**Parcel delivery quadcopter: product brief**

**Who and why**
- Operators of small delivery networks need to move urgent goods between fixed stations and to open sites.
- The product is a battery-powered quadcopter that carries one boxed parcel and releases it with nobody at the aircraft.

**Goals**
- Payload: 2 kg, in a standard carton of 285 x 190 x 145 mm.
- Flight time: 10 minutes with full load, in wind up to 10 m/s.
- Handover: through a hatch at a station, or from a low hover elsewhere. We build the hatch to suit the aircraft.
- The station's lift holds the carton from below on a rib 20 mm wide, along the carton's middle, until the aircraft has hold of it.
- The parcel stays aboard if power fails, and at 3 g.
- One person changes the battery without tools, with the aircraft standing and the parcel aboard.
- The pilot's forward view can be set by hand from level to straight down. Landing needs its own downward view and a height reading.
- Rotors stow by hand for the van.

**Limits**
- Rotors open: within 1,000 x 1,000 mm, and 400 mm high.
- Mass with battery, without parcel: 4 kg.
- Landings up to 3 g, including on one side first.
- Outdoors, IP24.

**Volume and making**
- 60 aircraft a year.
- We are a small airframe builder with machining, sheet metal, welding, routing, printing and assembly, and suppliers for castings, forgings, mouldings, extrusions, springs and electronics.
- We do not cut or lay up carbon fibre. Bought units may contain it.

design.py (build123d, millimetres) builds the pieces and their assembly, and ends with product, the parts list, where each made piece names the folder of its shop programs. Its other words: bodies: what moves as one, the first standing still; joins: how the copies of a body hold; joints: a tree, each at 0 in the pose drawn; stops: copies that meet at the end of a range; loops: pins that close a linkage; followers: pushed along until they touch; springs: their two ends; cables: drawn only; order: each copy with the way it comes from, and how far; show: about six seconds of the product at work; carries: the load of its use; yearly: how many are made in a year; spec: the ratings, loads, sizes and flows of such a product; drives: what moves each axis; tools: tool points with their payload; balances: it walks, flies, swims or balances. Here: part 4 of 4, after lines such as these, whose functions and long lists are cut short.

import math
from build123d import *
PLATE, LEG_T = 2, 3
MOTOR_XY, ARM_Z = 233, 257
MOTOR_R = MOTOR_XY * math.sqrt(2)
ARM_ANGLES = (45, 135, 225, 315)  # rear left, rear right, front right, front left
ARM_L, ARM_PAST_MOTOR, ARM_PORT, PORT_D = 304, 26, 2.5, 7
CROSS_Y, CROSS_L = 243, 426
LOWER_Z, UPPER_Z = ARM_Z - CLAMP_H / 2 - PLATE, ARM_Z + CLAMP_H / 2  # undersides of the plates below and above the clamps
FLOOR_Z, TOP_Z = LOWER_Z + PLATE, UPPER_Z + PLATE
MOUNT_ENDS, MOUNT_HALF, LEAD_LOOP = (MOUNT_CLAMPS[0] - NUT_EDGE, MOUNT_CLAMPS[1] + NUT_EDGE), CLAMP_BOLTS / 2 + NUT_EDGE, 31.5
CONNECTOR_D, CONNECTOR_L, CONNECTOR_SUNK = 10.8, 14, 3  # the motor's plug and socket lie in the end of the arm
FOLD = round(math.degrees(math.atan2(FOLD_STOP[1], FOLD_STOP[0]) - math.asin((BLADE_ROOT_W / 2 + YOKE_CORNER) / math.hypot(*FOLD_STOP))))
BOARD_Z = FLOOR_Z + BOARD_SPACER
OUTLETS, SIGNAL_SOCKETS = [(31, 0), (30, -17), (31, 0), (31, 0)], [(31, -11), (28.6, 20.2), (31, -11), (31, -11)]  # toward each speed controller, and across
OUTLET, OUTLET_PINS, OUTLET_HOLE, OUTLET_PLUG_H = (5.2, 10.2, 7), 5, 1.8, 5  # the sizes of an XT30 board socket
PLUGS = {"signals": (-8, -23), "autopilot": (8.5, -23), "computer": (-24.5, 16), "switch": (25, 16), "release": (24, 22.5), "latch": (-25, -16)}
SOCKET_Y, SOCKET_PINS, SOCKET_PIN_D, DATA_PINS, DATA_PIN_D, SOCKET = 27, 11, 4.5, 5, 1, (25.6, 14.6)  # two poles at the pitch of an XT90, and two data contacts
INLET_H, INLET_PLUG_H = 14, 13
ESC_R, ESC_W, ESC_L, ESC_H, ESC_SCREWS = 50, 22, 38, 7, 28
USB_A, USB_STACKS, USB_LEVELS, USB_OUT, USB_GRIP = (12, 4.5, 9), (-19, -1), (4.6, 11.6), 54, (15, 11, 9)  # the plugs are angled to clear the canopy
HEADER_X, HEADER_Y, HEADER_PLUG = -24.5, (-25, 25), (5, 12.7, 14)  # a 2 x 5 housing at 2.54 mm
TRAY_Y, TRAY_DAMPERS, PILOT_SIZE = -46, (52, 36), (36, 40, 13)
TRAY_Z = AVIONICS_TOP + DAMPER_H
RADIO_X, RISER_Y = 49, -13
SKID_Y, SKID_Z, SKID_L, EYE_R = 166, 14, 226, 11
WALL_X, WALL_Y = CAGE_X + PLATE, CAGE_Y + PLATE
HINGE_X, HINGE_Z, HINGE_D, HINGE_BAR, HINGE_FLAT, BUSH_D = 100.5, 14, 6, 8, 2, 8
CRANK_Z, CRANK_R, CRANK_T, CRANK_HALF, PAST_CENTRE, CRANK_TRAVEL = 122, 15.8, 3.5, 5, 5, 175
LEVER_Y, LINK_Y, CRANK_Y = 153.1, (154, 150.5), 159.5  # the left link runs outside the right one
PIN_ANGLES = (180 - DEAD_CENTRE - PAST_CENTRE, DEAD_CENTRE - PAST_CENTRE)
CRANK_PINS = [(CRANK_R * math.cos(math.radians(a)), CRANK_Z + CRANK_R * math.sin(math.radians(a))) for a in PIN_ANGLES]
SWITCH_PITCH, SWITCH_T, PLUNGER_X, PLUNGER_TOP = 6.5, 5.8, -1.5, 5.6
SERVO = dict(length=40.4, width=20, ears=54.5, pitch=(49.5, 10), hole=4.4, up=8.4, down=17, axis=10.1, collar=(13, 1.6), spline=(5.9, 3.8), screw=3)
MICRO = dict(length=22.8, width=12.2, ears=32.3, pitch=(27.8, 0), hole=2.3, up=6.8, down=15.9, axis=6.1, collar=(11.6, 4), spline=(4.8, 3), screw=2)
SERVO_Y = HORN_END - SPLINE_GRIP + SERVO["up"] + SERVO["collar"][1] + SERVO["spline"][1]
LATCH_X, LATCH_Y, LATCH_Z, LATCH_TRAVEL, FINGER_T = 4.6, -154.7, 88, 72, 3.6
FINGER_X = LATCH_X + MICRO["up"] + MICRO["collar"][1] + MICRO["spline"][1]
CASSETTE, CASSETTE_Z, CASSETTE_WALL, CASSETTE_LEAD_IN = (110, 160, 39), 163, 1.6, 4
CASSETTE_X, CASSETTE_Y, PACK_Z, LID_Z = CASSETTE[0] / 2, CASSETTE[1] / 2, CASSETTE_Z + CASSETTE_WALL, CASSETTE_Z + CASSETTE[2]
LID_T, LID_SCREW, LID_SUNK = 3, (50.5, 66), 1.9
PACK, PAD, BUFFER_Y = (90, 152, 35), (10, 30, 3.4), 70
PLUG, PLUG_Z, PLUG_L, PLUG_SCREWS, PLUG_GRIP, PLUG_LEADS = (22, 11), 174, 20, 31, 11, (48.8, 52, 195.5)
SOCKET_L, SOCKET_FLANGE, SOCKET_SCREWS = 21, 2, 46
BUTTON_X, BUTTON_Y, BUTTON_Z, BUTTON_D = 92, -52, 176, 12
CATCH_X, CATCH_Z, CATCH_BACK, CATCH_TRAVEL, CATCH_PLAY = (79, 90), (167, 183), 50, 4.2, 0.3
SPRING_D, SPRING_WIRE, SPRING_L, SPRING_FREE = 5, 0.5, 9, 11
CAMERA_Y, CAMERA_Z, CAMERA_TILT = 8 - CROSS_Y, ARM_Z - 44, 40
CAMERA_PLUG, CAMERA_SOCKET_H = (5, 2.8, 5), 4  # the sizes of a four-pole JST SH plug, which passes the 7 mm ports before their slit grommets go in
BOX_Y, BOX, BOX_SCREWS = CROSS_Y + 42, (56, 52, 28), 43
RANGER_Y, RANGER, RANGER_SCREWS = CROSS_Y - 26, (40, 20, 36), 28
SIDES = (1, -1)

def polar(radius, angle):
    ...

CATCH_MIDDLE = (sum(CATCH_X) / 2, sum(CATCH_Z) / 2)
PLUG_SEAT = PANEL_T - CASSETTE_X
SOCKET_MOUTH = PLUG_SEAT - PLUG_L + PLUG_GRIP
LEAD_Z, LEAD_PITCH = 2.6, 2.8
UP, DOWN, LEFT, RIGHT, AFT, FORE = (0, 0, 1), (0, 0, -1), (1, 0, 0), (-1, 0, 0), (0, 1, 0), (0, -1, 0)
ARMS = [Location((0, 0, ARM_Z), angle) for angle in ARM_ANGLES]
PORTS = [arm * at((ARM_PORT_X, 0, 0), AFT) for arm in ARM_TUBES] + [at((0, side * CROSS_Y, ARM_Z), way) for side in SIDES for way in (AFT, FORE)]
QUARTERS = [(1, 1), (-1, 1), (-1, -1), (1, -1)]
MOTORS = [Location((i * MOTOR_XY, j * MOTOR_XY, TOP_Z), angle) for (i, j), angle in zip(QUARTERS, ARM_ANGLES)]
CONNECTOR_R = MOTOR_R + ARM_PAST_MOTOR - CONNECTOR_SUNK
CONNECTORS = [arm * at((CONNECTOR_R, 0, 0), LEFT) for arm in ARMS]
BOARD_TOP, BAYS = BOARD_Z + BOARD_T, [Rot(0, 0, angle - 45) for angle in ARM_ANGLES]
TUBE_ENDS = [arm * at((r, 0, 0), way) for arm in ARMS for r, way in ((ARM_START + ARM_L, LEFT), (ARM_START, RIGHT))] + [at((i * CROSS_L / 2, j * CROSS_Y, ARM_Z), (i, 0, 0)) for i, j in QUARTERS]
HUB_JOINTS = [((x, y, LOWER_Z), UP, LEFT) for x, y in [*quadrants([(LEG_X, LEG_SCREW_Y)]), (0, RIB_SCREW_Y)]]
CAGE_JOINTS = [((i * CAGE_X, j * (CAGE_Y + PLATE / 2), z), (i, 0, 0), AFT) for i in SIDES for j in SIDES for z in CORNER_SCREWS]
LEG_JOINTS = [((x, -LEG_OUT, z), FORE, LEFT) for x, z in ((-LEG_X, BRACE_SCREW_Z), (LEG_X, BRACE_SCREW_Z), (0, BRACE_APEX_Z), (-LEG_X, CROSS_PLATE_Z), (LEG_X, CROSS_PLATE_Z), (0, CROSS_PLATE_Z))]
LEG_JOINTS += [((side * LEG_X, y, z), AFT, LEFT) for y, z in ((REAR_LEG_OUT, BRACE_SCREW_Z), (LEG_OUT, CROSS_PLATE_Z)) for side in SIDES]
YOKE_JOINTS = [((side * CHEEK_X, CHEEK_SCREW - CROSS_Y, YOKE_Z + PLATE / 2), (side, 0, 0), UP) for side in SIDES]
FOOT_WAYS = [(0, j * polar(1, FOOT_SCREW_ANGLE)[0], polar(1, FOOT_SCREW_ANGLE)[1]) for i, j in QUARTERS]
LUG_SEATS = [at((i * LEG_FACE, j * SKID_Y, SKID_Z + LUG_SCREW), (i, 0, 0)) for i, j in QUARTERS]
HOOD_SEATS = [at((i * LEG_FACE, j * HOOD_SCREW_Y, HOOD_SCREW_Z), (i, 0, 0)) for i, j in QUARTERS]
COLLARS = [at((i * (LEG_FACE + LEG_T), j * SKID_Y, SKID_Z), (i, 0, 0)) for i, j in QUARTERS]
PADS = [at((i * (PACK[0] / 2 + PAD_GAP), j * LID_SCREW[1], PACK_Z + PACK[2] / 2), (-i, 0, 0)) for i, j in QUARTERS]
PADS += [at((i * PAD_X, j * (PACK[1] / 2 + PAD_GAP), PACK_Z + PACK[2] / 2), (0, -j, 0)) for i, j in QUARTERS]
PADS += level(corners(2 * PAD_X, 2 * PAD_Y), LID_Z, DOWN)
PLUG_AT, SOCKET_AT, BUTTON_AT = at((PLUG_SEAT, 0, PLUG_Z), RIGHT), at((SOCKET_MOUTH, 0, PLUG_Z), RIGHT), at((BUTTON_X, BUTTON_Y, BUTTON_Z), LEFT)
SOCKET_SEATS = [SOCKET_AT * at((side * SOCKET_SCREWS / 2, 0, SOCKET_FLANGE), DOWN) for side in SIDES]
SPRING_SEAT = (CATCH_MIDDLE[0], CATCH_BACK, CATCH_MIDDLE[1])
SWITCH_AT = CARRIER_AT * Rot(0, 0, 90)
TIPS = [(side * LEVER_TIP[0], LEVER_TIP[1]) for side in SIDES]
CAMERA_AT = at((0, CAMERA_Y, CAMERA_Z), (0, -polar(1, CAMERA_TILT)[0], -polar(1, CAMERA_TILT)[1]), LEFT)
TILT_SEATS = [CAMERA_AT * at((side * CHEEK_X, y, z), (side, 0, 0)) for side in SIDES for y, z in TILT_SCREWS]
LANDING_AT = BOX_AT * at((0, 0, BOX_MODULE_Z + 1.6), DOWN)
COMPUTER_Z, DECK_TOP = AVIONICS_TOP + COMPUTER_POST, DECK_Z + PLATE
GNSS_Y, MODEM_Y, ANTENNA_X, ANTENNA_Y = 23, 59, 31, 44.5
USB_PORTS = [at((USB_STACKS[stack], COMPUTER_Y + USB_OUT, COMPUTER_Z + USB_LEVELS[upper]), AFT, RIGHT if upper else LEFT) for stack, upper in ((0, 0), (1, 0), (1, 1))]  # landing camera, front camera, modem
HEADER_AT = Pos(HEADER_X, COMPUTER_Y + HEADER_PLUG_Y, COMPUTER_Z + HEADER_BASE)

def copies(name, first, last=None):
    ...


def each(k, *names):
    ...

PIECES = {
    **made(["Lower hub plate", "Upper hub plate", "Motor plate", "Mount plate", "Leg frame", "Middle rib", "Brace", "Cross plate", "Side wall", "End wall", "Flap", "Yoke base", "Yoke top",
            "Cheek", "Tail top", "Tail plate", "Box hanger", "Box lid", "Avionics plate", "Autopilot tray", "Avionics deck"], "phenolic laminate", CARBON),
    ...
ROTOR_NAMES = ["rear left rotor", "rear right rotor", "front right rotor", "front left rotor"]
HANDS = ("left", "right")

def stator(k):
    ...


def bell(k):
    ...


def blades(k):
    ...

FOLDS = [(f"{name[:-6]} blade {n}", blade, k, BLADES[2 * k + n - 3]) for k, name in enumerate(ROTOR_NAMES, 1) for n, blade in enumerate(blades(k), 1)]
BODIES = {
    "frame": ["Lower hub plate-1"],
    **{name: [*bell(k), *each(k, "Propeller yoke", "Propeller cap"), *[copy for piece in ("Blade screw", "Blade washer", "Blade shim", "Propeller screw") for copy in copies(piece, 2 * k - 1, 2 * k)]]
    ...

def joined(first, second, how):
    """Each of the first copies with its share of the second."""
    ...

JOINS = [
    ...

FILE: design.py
    *joined(["Power inlet-1", *copies("Controller socket", 1, 4)], ["Power board-1"], "solder"),
]


def hinge(name, on, moves, point, axis, **more):
    return {"name": name, "type": "hinge", "on": on, "moves": moves, "at": list(point), "axis": list(axis), **more}


def slide(name, on, point, axis, travel, **more):
    return {"name": name, "type": "slide", "on": on, "moves": name, "at": list(point), "axis": list(axis), "range": [0, travel], **more}


DRAWER_TRAVEL = WALL_X - PLUG_SEAT + PLUG_L + 2
PLUNGER_WAY = (-polar(1, PIN_ANGLES[1])[0], 0, -polar(1, PIN_ANGLES[1])[1])
AXES = [
    *[hinge(name, "frame", name, (i * MOTOR_XY, j * MOTOR_XY, TOP_Z), (0, 0, i * j)) for name, (i, j) in zip(ROTOR_NAMES, QUARTERS)],
    *[hinge(name, ROTOR_NAMES[k - 1], name, place.position, UP, range=[-FOLD, FOLD], holds_by=[f"Blade washer-{n}", blade]) for n, (name, blade, k, place) in enumerate(FOLDS, 1)],
    hinge("release", "frame", "crank", (0, CRANK_Y, CRANK_Z), FORE, range=[0, CRANK_TRAVEL], lifted=True),  # the flaps swing below the feet: in a hover, or over a station's hatch
    *[hinge(f"{hand} link", "crank", f"{hand} link", (x, y, z), FORE) for hand, (x, z), y in zip(HANDS, CRANK_PINS, LINK_Y)],
    *[hinge(f"{hand} flap", "frame", f"{hand} flap", (side * HINGE_X, 0, HINGE_Z), (0, -side, 0)) for hand, side in zip(HANDS, SIDES)],
    slide("plunger", "frame", (SWITCH_AT * Pos(PLUNGER_X, PLUNGER_TOP, SWITCH_T / 2)).position, PLUNGER_WAY, 0.6),
    hinge("parcel latch", "frame", "finger", (FINGER_X, LATCH_Y, LATCH_Z), LEFT, range=[0, LATCH_TRAVEL]),
    hinge("camera tilt", "frame", "camera", (0, CAMERA_Y, CAMERA_Z), LEFT, range=[-CAMERA_TILT, 90 - CAMERA_TILT], holds_by=["Thumb screw-1", "Cheek-1"]),  # slacken, set, tighten
    slide("battery", "frame", (0, 0, CASSETTE_Z), LEFT, DRAWER_TRAVEL, comes_out=True, after={"catch": CATCH_TRAVEL}, holds_by=["Battery catch-1", "Battery dock-1"]),
    slide("catch", "battery", SPRING_SEAT, FORE, CATCH_TRAVEL),
]


def put(what, way=UP, travel=30, **more):
    return {"put": what if isinstance(what, list) else [what], "from": list(way), "travel": travel, **more}


def first(what):
    return {"put": [what]}


def group(name, steps, way, travel, **more):
    """Built aside, then fitted as one."""
    return [{"group": name, "steps": steps}, put("@" + name, way, travel, **more)]


def along(name, places, start=1, travel=15, sign=1):
    """One step for each copy, from the way its own axis points."""
    return [put(f"{name}-{k}", [round(sign * v, 4) for v in Plane(place).z_dir], travel) for k, place in enumerate(places, start)]


def nuts_and_screws(start, joints):
    return [step for k, (point, way, normal) in enumerate(joints, start) for step in (put(f"Square nut-{k}", normal, 6), put(f"Joint screw-{k}", way, 12))]


CAMERA_WAY = tuple(Plane(CAMERA_AT).z_dir)
CAMERA_REAR = tuple(-v for v in CAMERA_WAY)
ORDER = [
    first("Lower hub plate-1"),
    put(copies("Press nut", 57, 60), DOWN, 5), put(copies("Press nut", 65, 68), UP, 5),
    put(copies("Speed controller", 1, 4)), put(copies("Controller screw", 1, 8), DOWN),
    put(copies("Leg frame", 1, 2), DOWN),
    *group("middle rib", [
        first("Middle rib-1"), put("Latch bracket-1", LEFT), put(["Latch servo-1", "Latch servo output-1"], LEFT), put(copies("Latch nut", 1, 2), RIGHT), put(copies("Latch screw", 1, 2), LEFT),
        put("Latch horn-1", LEFT), {"put": ["Latch finger-1"], "path": [[2, 0, 0], [0, 30, 0]]}, put("Finger screw-1", LEFT)], DOWN, 30),
    *nuts_and_screws(1, HUB_JOINTS),
    *[step for k, angle in enumerate(ARM_ANGLES, 1) for step in group(f"arm {k}", [
        first(f"Arm-{k}"), put(copies("Clamp", 2 * k - 1, 2 * k), (*polar(-1, angle), 0), 45), put(copies("Clamp", 2 * k + 7, 2 * k + 8), (*polar(1, angle), 0), 65),
        *along("End grommet", TUBE_ENDS[2 * k - 2:2 * k], 2 * k - 1), *along("Port grommet", PORTS[k - 1:k], k), *along("Motor connector", CONNECTORS[k - 1:k], k, 25),
        put([*copies("Clamp pin", 2 * k - 1, 2 * k), *copies("Clamp pin", 2 * k + 7, 2 * k + 8)], DOWN, 10)], UP, 30)],
    *group("upper plate", [first("Upper hub plate-1"), put(copies("Press nut", 1, 16)), put(copies("Press nut", 61, 64), DOWN), put("Backup radio-1")], UP, 30),
    put(copies("Clamp bolt", 1, 16), DOWN, 35),
    put(copies("Board spacer", 1, 4)), *group("power board", [first("Power board-1"), put("Power inlet-1", DOWN), put(copies("Controller socket", 1, 4))], UP, 50), put(copies("Board screw", 1, 4)),
    put(copies("Controller plug", 1, 4)),
    put(copies("Avionics spacer", 1, 4)),
    *group("avionics", [
        first("Avionics plate-1"), put(copies("Damper", 1, 4)), put("Autopilot tray-1"), put("Autopilot-1"),
        put(copies("Computer post", 1, 4)), put(copies("Computer screw", 1, 4), DOWN), put("Computer-1"), put(copies("Computer screw", 5, 8)),
        put(copies("Deck post", 1, 4)), put(copies("Deck screw", 1, 4), DOWN), put("Avionics deck-1"), put(copies("Deck screw", 5, 8)),
        put([*each(1, "Satellite receiver", "LTE modem"), *copies("LTE antenna", 1, 2)]), put("Header plug-1")], UP, 30),
    put(copies("Avionics screw", 1, 4)), put(copies("USB plug", 1, 3), AFT, 15),
    *[step for k in range(1, 5) for step in group(f"motor {k}", [
        first(f"Motor plate-{k}"), put([*copies("Press nut", 13 + 4 * k, 16 + 4 * k), *copies("Press nut", 29 + 4 * k, 32 + 4 * k)]), put([*stator(k), *bell(k)]), put(copies("Motor screw", 4 * k - 3, 4 * k), DOWN)], UP, 30)],
    *[step for k, (left, right) in enumerate(((17, 19), (23, 21)), 1) for step in group(f"cross tube {k}", [
        first(f"Cross tube-{k}"), put(copies("Clamp", 23 + 2 * k, 24 + 2 * k), LEFT, 240), put(copies("Clamp", left, left + 1), LEFT), put(copies("Clamp", right, right + 1), RIGHT),
        *along("End grommet", TUBE_ENDS[2 * k + 6:2 * k + 8], 2 * k + 7), *along("Port grommet", PORTS[2 * k + 2:2 * k + 4], 2 * k + 3),
        put([*copies("Clamp pin", 13 + 4 * k, 16 + 4 * k), *copies("Clamp pin", 23 + 2 * k, 24 + 2 * k)], DOWN, 10)], DOWN, 30)],
    put(copies("Mount plate", 1, 4), DOWN), put(copies("Clamp bolt", 17, 48), DOWN, 35),
    *group("tail top", [first("Tail top-1"), put(copies("Press nut", 49, 52))], UP, 20),
    *group("tail", [first("Tail plate-1"), put("Rangefinder-1", DOWN), put(copies("Rangefinder screw", 1, 2))], DOWN, 20),
    *group("yoke base", [first("Yoke base-1"), put(copies("Press nut", 53, 56)), put(copies("Damper", 5, 7))], UP, 20),
    put(copies("Clamp bolt", 49, 56), DOWN, 35),
    put(copies("Damper", 8, 11)), put("Box hanger-1"),
    *group("rear box", [
        first("Rear box-1"), put("Lens seal-2"), put("Landing camera-1"), put(copies("Box screw", 1, 2)), put("Camera plug-2"),
        *group("box lid", [first("Box lid-1"), put("Box gasket-1", DOWN), put("Lead grommet-2"), put(copies("Box post", 1, 2)), put(copies("Post screw", 1, 2), DOWN)], UP, 20), put(copies("Box screw", 3, 4))], DOWN, 40),
    put(copies("Post screw", 3, 4)),
    put("Yoke top-1"), put("Cheek-1", LEFT), put("Cheek-2", RIGHT), *nuts_and_screws(28, YOKE_JOINTS),
    *group("camera", [
        first("Camera case-1"), *along("Camera insert", TILT_SEATS), put("Lens seal-1", CAMERA_REAR), put("Front camera-1", CAMERA_REAR, 55), put(copies("Camera screw", 1, 2), CAMERA_REAR),
        put("Camera plug-1", CAMERA_REAR), *group("camera back", [first("Camera back-1"), put("Camera gasket-1", CAMERA_WAY), put("Lead grommet-1", CAMERA_REAR)], CAMERA_REAR, 20),
        put(copies("Camera screw", 3, 6), CAMERA_REAR)], DOWN, 70),
    *along("Tilt washer", TILT_SEATS), *along("Tilt screw", TILT_SEATS[0::2]), *along("Thumb screw", TILT_SEATS[1::2]),
    *group("canopy", [first("Canopy-1"), put(copies("Canopy insert", 1, 4), DOWN)], UP, 90), put(copies("Canopy screw", 1, 4), DOWN),
    *group("hood", [first("Hood-1"), *along("Hood insert", HOOD_SEATS)], DOWN, 230), *along("Hood screw", HOOD_SEATS),
    *group("dock", [first("Battery dock-1"), *along("Dock insert", SOCKET_SEATS), put("Battery socket-1", LEFT), put(copies("Socket screw", 1, 2), LEFT), put(copies("Buffer", 1, 2), LEFT)], DOWN, 250),
    put(copies("Dock screw", 1, 4), DOWN, 90), put("Inlet plug-1", DOWN),
    *group("cage", [
        first("End wall-1"), put(["Hinge bush-1", "Hinge bush-2"], FORE),
        *group("release", [
            first("Servo bridge-1"), put(copies("Bridge insert", 1, 4), AFT), put(copies("Bridge insert", 5, 7), FORE),
            *group("switch", [first("Switch carrier-1"), put("Carrier insert-1", AFT), put(["Closure switch-1", "Switch plunger-1"], FORE), put(copies("Switch screw", 1, 2), FORE)], FORE, 30), put("Carrier screw-1", AFT),
            # Each bearing is pressed onto the hub shaft by its inner ring, with the crank's hub on the anvil; the rear one goes on while the seats' glue is still wet
            *group("crank", [first("Crank-1"), put("Release horn-1", AFT), put(copies("Crank screw", 1, 2), AFT), put(each(1, "Crank bearing", "Crank bearing inner ring"), AFT)], FORE, 40),
            put(each(2, "Crank bearing", "Crank bearing inner ring"), AFT),
            put(["Release servo-1", "Release servo output-1"], AFT), put(copies("Bridge screw", 1, 4), AFT), put("Horn screw-1", FORE),
            *[step for k in (1, 2) for step in (put(f"Pin bush-{k}", FORE), put(f"Link-{k}", FORE), put(f"Link screw-{k}", FORE))],
            put("Pin bush-3", AFT), put("Flap lever-1", FORE), put("Link screw-3", AFT), put("Pin bush-4", FORE), put("Flap lever-2", AFT), put("Link screw-4", FORE)], AFT, 30),
        put(copies("Bridge screw", 5, 7), FORE),
        put(copies("Flap shaft", 1, 2), FORE), put(copies("Lever pin", 1, 2), DOWN), *group("front wall", [first("End wall-2"), put(["Hinge bush-3", "Hinge bush-4"], AFT)], FORE, 20),
        *group("left wall", [first("Side wall-1"), put(["Foot nut-1", "Foot nut-4"], RIGHT)], LEFT, 30),
        *group("right wall", [first("Side wall-2"), put(["Foot nut-2", "Foot nut-3"], LEFT)], RIGHT, 30), *nuts_and_screws(6, CAGE_JOINTS)], DOWN, 170),
    *[step for k in range(1, 5) for step in group(f"lug {k}", [first(f"Tube lug-{k}"), *along("Lug insert", LUG_SEATS[k - 1:k], k)], DOWN, 35)],
    *along("Lug screw", LUG_SEATS), *along("Collar", COLLARS), put(copies("Bottom tube", 1, 2), LEFT, SKID_L + 5), put(copies("Tube screw", 1, 4), DOWN),
    put("Left foot-1", LEFT), put("Right foot-1", RIGHT), put("Left foot-2", RIGHT), put("Right foot-2", LEFT),
    *[step for k, ((i, j), way) in enumerate(zip(QUARTERS, FOOT_WAYS), 1) for step in (put(f"Foot screw-{k}", way), put(f"Foot sleeve-{k}", (i, 0, 0)), put(f"Foot bolt-{k}", (i, 0, 0)))],
    *[step for k, side in enumerate(SIDES, 1) for step in (put(f"Brace-{k}", (0, side, 0), 150), {"put": [f"Cross plate-{k}"], "path": [[0, side * 5, 0], [170, 0, 0]]})],
    *nuts_and_screws(18, LEG_JOINTS),
    put(copies("Flap", 1, 2), DOWN), put(copies("Flap screw", 1, 14), DOWN),
    *group("battery", [
        first("Cassette-1"), put("Catch spring-1", AFT, 45), put("Battery catch-1", AFT, 40), put("Catch pin-1", DOWN), put("Arming button-1", LEFT), put("Button nut-1", RIGHT, 13),
        put("Battery plug-1", LEFT, 25), put(copies("Plug screw", 1, 2), RIGHT), *along("Foam pad", PADS[:8]), put("Battery pack-1", UP, 45),
        *group("cassette lid", [first("Cassette lid-1"), put(copies("Foam pad", 9, 12), DOWN)], UP, 30), put(copies("Lid screw", 1, 5))], LEFT, DRAWER_TRAVEL, aside={"Battery catch-1": [0, -CATCH_TRAVEL, 0]}),
    *[step for k in range(1, 5) for step in group(f"propeller {k}", [
        first(f"Propeller yoke-{k}"), put(copies("Blade washer", 2 * k - 1, 2 * k)), put(blades(k)), put(copies("Blade shim", 2 * k - 1, 2 * k)), put(f"Propeller cap-{k}"),
        put(copies("Blade screw", 2 * k - 1, 2 * k), DOWN)], UP, 20)],
    put(copies("Propeller screw", 1, 8)),
]


def cable(d, colour, *corners, body="frame", moving=0):
    """Straight runs between the corners, each rounded to 3.3 diameters; the first points may ride on the camera."""
    points, radius = [Vector(corner) for corner in corners], 3.3 * d
    ways = [(b - a).normalized() for a, b in zip(points, points[1:])]
    run = [(points[0], ways[0])]
    for corner, before, after in zip(points[1:], ways, ways[1:]):
        half = math.radians(before.get_angle(after)) / 2
        reach, cut = radius * math.tan(half), radius / math.cos(half) - radius
        run += [(corner - before * reach, before), (corner + (after - before).normalized() * cut, (before + after).normalized()), (corner + after * reach, after)]
    run.append((points[-1], ways[-1]))
    run = [stop for stop, onward in zip(run, [*run[1:], None]) if onward is None or (onward[0] - stop[0]).length > 0.5]
    return {"d": d, "finish": colour + " rubber", "through": [["camera" if k < moving else body, [round(v, 2) for v in point], [round(v, 3) for v in way]] for k, (point, way) in enumerate(run)]}


def cores(count, d, step, *corners):
    """A flat lead: each core lies a step beside the last."""
    return [cable(d, "black", *[Vector(corner) + Vector(step) * d * (k - (count - 1) / 2) for corner in corners]) for k in range(count)]


def on(place, *point):
    return tuple((place * Pos(*point)).position)


def arch(start, end, top):
    return start, (*start[:2], top), (*end[:2], top), end


def rising(plug, height, x=0):
    return (PLUGS[plug][0] + x, PLUGS[plug][1], BOARD_TOP), (PLUGS[plug][0] + x, PLUGS[plug][1], height)


def through_tubes(i, j):
    """From the port in the middle of a cross tube, out at its end, in at the side of an arm, and along that into the hub."""
    port, z = (MOTOR_R + ARM_PORT) / math.sqrt(2), ARM_Z + 1.2
    return (i * 40, j * CROSS_Y, z), (i * (2 * port - CROSS_Y), j * CROSS_Y, z), (i * port, j * port, z), (i * 31, j * 31, z)


def through_hood(i, j, x=0, z=0):
    """Over the hub's edge, down inside the hood, and out at one of the narrow windows in its end."""
    x += i * WINDOW_X
    return (x, j * 60, LANE + z), (x, j * (HUB_EDGE + z), LOW_LANE + z), (x, j * (HUB_EDGE + z), WINDOW_Z + 18 + z), (x, j * 117, WINDOW_Z + z)


def from_socket(y, end, turn=-35.5):
    """From the battery's socket, up under the hood and over the drawer to the plug in the power board's inlet."""
    x, over = SOCKET_MOUTH - SOCKET_L + 5, LID_Z + LID_T + 4
    return (x, y, PLUG_Z + SOCKET[1] / 2), (x, y, 192), (SOCKET_MOUTH, y, over), (turn, y + 14, over), (turn + 12, *end), (-SOCKET[0] / 2, *end)


ESC_TOP, LANE, OUTLET_Z = FLOOR_Z + ESC_H, UPPER_Z - 3.5, BOARD_TOP + OUTLET[2] + OUTLET_PLUG_H / 2
PILOT_FACE, PILOT_Z = TRAY_Y + PILOT_SIZE[1] / 2 - 1, TRAY_Z + PLATE + 6
USB_LEADS, HEADER_TOP = [on(port, 0, USB_GRIP[2], 6) for port in USB_PORTS], on(HEADER_AT, 0, 0, HEADER_PLUG[2])
LOW_LANE, HUB_EDGE, WINDOW_X, WINDOW_Z, BEHIND = ARM_Z + 4.5, 99, 11, 187, WALL_Y + 5
INLET_Z, PAIR = BOARD_Z - INLET_H - INLET_PLUG_H, ((1, "red"), (-1, "black"))

# Rails: the pack gives 22.2 V, 34 A in hover and 117 A at most, through its fuse and main switch, the blind-mate pair, two 10 AWG leads and the planes of the power board.
#   22.2 V: four speed controllers, 40 A each, on plugged pairs of 16 AWG leads; three such leads run from each through its arm to the motor's connector:
#   12 A in each in hover, and 29 A for the ten seconds of a full climb, which warms their silicone sheaths by under 30 C.
#   Each of the three converters below has a 2 A fuse on its inlet.
#   5 V 1 A: the autopilot, and from it the satellite receiver, the backup radio and the rangefinder, each on one lead of four cores: supply, return and a serial pair.
#   5 V 2.5 A: the computer, and by USB the modem and both cameras; a serial lead joins it to the autopilot.
#   6 V 2.5 A: the release servo (2.5 A stalled) and the latch servo (0.7 A), which move in turn and hold without current.
# The autopilot's outputs and inputs come down one ten-core lead to the power board, which hands them on to the controllers, the servos, the closure switch
# and the pack's data bus, which carries current, cell voltages and temperature, to the charger too.
# Stopping: the pack's main switch is off whenever the drawer is put in. Holding the button turns it on, and a press cuts all six drives; an open button lead changes nothing.
# The rotors are armed and killed from afar, by either radio. The drawer pulls out by hand, with no power, and that parts the poles.
CABLES = [
    *[cable(5.5, colour, (-PLUG_LEADS[0], side * 3.2, PLUG_Z + PLUG[1] / 2), (-PLUG_LEADS[0], side * 3.2, LID_Z - 3), (-PLUG_LEADS[0], side * PLUG_LEADS[1], PLUG_LEADS[2]), body="battery") for side, colour in PAIR],
    cable(1.6, "grey", (-PLUG_LEADS[0], 9, PLUG_Z + PLUG[1] / 2), (-PLUG_LEADS[0], 9, PLUG_LEADS[2] - 9), (-PLUG_LEADS[0], PLUG_LEADS[1], PLUG_LEADS[2] - 6), body="battery"),
    *[cable(1, "black", on(BUTTON_AT, side * 2.5, 0, -16), on(BUTTON_AT, side * 2.5, 0, -22), on(BUTTON_AT, side * 2.5, 9, -34), (PACK[0] / 2, BUTTON_Y + side * 2.5, BUTTON_Z + 9), body="battery") for side in SIDES],
    *[cable(5.5, colour, *from_socket(side * 3.3, (SOCKET_Y + side * 3.3, INLET_Z + 4))) for side, colour in PAIR],
    cable(1.6, "grey", *from_socket(8.2, (SOCKET_Y + 6, INLET_Z + 10), -38)),
    *[cable(2.5, colour, on(bay, u + OUTLET[0] / 2, v + side * OUTLET_PINS / 2, OUTLET_Z), on(bay, 42 - side * 1.5, v + side * OUTLET_PINS / 2, OUTLET_Z),
            *[on(bay, ESC_R - 3.5 - side * 1.7, v + 15 + side * 1.5, z) for z in (OUTLET_Z, ESC_TOP)]) for bay, (u, v) in zip(BAYS, OUTLETS) for side, colour in PAIR],
    *[cable(1.4, "white", *arch(on(bay, u, v, BOARD_TOP), on(bay, ESC_R - 6, math.copysign(11, v), ESC_TOP), ESC_TOP + 5)) for bay, (u, v) in zip(BAYS, SIGNAL_SOCKETS)],
    *[cable(2.5, "black", on(bay, ESC_R - 6 - 3.8 * k, ESC_L / 2, ESC_TOP - 2), on(arm, 43.5 - k * LEAD_PITCH, k * LEAD_PITCH, -1.4), on(arm, CONNECTOR_R - CONNECTOR_L, k * LEAD_PITCH, -1.4))
      for bay, arm in zip(BAYS, ARMS) for k in (-1, 0, 1)],
    *[cable(2.5, "black", on(arm, CONNECTOR_R, k * LEAD_PITCH, -1.4), on(arm, MOTOR_R + LEAD_LOOP, k * LEAD_PITCH, -1.4), on(motor, LEAD_LOOP, k * LEAD_PITCH, LEAD_Z), on(motor, 14, k * LEAD_PITCH, LEAD_Z))
      for arm, motor in zip(ARMS, MOTORS) for k in (-1, 0, 1)],
    cable(2.6, "grey", *rising("signals", ARM_Z + 1), (0, -16, TOP_Z + 5), (0, -16, PILOT_Z), (0, PILOT_FACE, PILOT_Z)),
    cable(2.2, "red", *rising("autopilot", ARM_Z + 1), (9.5, -16, TOP_Z + 5), (9.5, -16, PILOT_Z - 2), (9.5, PILOT_FACE, PILOT_Z - 2)),
    cable(2, "red", *rising("computer", ARM_Z + 3), (-14.5, -7, ARM_Z + 3), (-14.5, -7, HEADER_TOP[2] + 7), (HEADER_X, HEADER_TOP[1] - 4, HEADER_TOP[2] + 7), (HEADER_X, HEADER_TOP[1] - 4, HEADER_TOP[2])),
    cable(1.6, "grey", (-9.5, PILOT_FACE, PILOT_Z + 2), (-9.5, -18, PILOT_Z + 2), (-9.5, -4, HEADER_TOP[2] + 10), (HEADER_X, HEADER_TOP[1] + 4, HEADER_TOP[2] + 10), (HEADER_X, HEADER_TOP[1] + 4, HEADER_TOP[2])),
    cable(1.8, "grey", (9.5, GNSS_Y - 18, DECK_TOP + 1.3), (9.5, -6, DECK_TOP + 1.3), (9.5, -16, PILOT_Z + 2), (9.5, PILOT_FACE, PILOT_Z + 2)),
    cable(1.6, "grey", (RADIO_X - 5, -21, TOP_Z + 2.5), (RADIO_X - 5, -21, PILOT_Z), (34, TRAY_Y + 6, PILOT_Z), (PILOT_SIZE[0] / 2 - 1, TRAY_Y + 6, PILOT_Z)),
    cable(2, "black", *arch(USB_LEADS[2], (USB_STACKS[1], MODEM_Y + 11, DECK_TOP + 5.5), DECK_TOP + 12.2)),
    *[cable(1, "grey", *arch((side * 20, MODEM_Y, DECK_TOP + 2.5), (side * ANTENNA_X, MODEM_Y - 4, DECK_TOP + 0.6), DECK_TOP + 6)) for side in SIDES],
    *cores(3, 1.3, LEFT, *rising("release", LANE), *through_hood(1, 1), (WINDOW_X, WALL_Y, WINDOW_Z), (0, SERVO_Y + 12, 155), (0, SERVO_Y + 12, CRANK_Z + SERVO["axis"])),
    *[cable(1, "black", *rising("switch", LANE + 2, side), *through_hood(1, 1, 1 + side * 0.6, 2), (WINDOW_X + 1 + side * 0.6, BEHIND, WINDOW_Z + 2),
            on(SWITCH_AT, -side * 5.08, -16, SWITCH_T / 2), on(SWITCH_AT, -side * 5.08, -5, SWITCH_T / 2)) for side in SIDES],
    *cores(3, 1.1, LEFT, *rising("latch", LANE + 1.5), (-20, -36, LANE + 1.5), *through_hood(-1, -1), (-WINDOW_X, LATCH_Y, WINDOW_Z), (-6, LATCH_Y, 150), (-6, LATCH_Y, LATCH_Z + MICRO["length"] - MICRO["axis"])),
    cable(2.4, "black", on(CAMERA_AT, 0, 0, -1 - CAMERA_PLUG[2]), on(CAMERA_AT, 0, 0, -36), (0, 36 - CROSS_Y, ARM_Z), (0, -CROSS_Y - 2, ARM_Z), *through_tubes(-1, -1), (-19, -19, LANE - 1), (-19, 20, LANE),
          (USB_STACKS[1], 70, LANE), (*USB_LEADS[1][:2], LANE), USB_LEADS[1], moving=2),
    cable(2.4, "black", on(LANDING_AT, 0, 0, -1 - CAMERA_PLUG[2]), (0, BOX_Y, ARM_Z), (0, CROSS_Y - 2, ARM_Z), *through_tubes(-1, 1), (USB_STACKS[0], 38, LOW_LANE), (*USB_LEADS[0][:2], LOW_LANE), USB_LEADS[0]),
    # The rangefinder's lead: four cores in one sheath, for 5 V, return and the serial pair; its small plug passes the ports
    cable(2.4, "black", (0, RANGER_Y - RANGER[1] / 2, LOWER_Z - 7), (0, RANGER_Y - 19, LOWER_Z - 7), (0, RANGER_Y - 19, ARM_Z), (0, CROSS_Y - 1, ARM_Z), *through_tubes(1, 1), (32, 12, LANE + 0.5), (32, -9, LANE + 0.5),
          (-9.5, -10, LANE + 0.5), (-9.5, -10, PILOT_Z - 2), (-9.5, PILOT_FACE, PILOT_Z - 2)),
]

product = {
    "name": "Parcel quadcopter",
    "yearly": 60,
    "pieces": PIECES,
    "bodies": BODIES,
    "joins": JOINS,
    "joints": AXES,
    "loops": [{"between": [f"{hand} link", f"{hand} flap"], "at": [x, y, z], "axis": list(FORE)} for hand, (x, z), y in zip(HANDS, TIPS, LINK_Y)],
    "stops": [
        {"joint": "release", "at": 0, "between": ["Crank-1", "Servo bridge-1"]},
        *[{"joint": name, "at": side * FOLD, "between": [blade, f"Propeller yoke-{k}"]} for name, blade, k, place in FOLDS for side in SIDES],
        *[{"joint": "camera tilt", "at": angle, "between": ["Thumb screw-1", "Cheek-1"]} for angle in (-CAMERA_TILT, 90 - CAMERA_TILT)],
        {"joint": "battery", "at": 0, "between": ["Cassette-1", "Buffer-1"]},
        *[{"joint": "catch", "at": end, "between": each(1, "Battery catch", stop)} for end, stop in ((0, "Catch pin"), (CATCH_TRAVEL, "Cassette"))],
    ],
    "followers": [{"joint": "plunger", "between": ["Switch plunger-1", "Crank-1"], "toward": 1}],
    "springs": [{"copy": "Catch spring-1", "from": ["battery", [CATCH_MIDDLE[0], CATCH_BACK - SPRING_L, CATCH_MIDDLE[1]]], "to": ["catch", list(SPRING_SEAT)]}],
    "drives": [
        *[{"joint": name, "by": each(k, "Motor stator", "Motor magnets"), "rated": 0.4, "peak": 0.72, "speed": 36600} for k, name in enumerate(ROTOR_NAMES, 1)],
        {"joint": "release", "by": ["Release servo-1", "Release servo output-1"], "rated": 0.67, "peak": 2, "speed": 375},
        {"joint": "parcel latch", "by": ["Latch servo-1", "Latch servo output-1"], "rated": 0.06, "peak": 0.18, "speed": 600},
    ],
    "tools": [{"on": "Lower hub plate-1", "at": [0, 0, HINGE_Z], "payload_kg": 2}],
    "balances": True,
    "carries": [{"on": ["Flap-1", "Flap-2"], "newtons": 20}],
    "cables": CABLES,
    "order": ORDER,
    "show": [
        {"move": {"parcel latch": LATCH_TRAVEL, "camera tilt": 90 - CAMERA_TILT}, "seconds": 1},
        {"move": {name: 720 for name in ROTOR_NAMES}, "seconds": 1.5, "steady": True},
        {"move": {"parcel latch": 0, **{name: 1080 for name in ROTOR_NAMES}}, "seconds": 0.75, "steady": True},
        {"move": {"release": CRANK_TRAVEL, **{name: 1800 for name in ROTOR_NAMES}}, "seconds": 1.5, "steady": True},
        {"move": {"release": 0, "camera tilt": 0, **{name: 2520 for name in ROTOR_NAMES}}, "seconds": 1.5, "steady": True},
    ],
    # Splash is kept off by the canopy, by varnish on the power board and controllers, and by seals on all that hangs outside; the hub is open below for cooling and is no sealed room
    "spec": {"size": [None, None, 330], "grams": 4000, "volts": 22.2, "watts": 760, "run_hours": 0.17, "ip": 24,
             "loads": [{"on": "Flap-1", "newtons": 30, "way": list(DOWN)}, {"on": "Propeller yoke-2", "newtons": 30, "way": list(UP)}]},  # each flap at 3 g, each rotor at full thrust
}
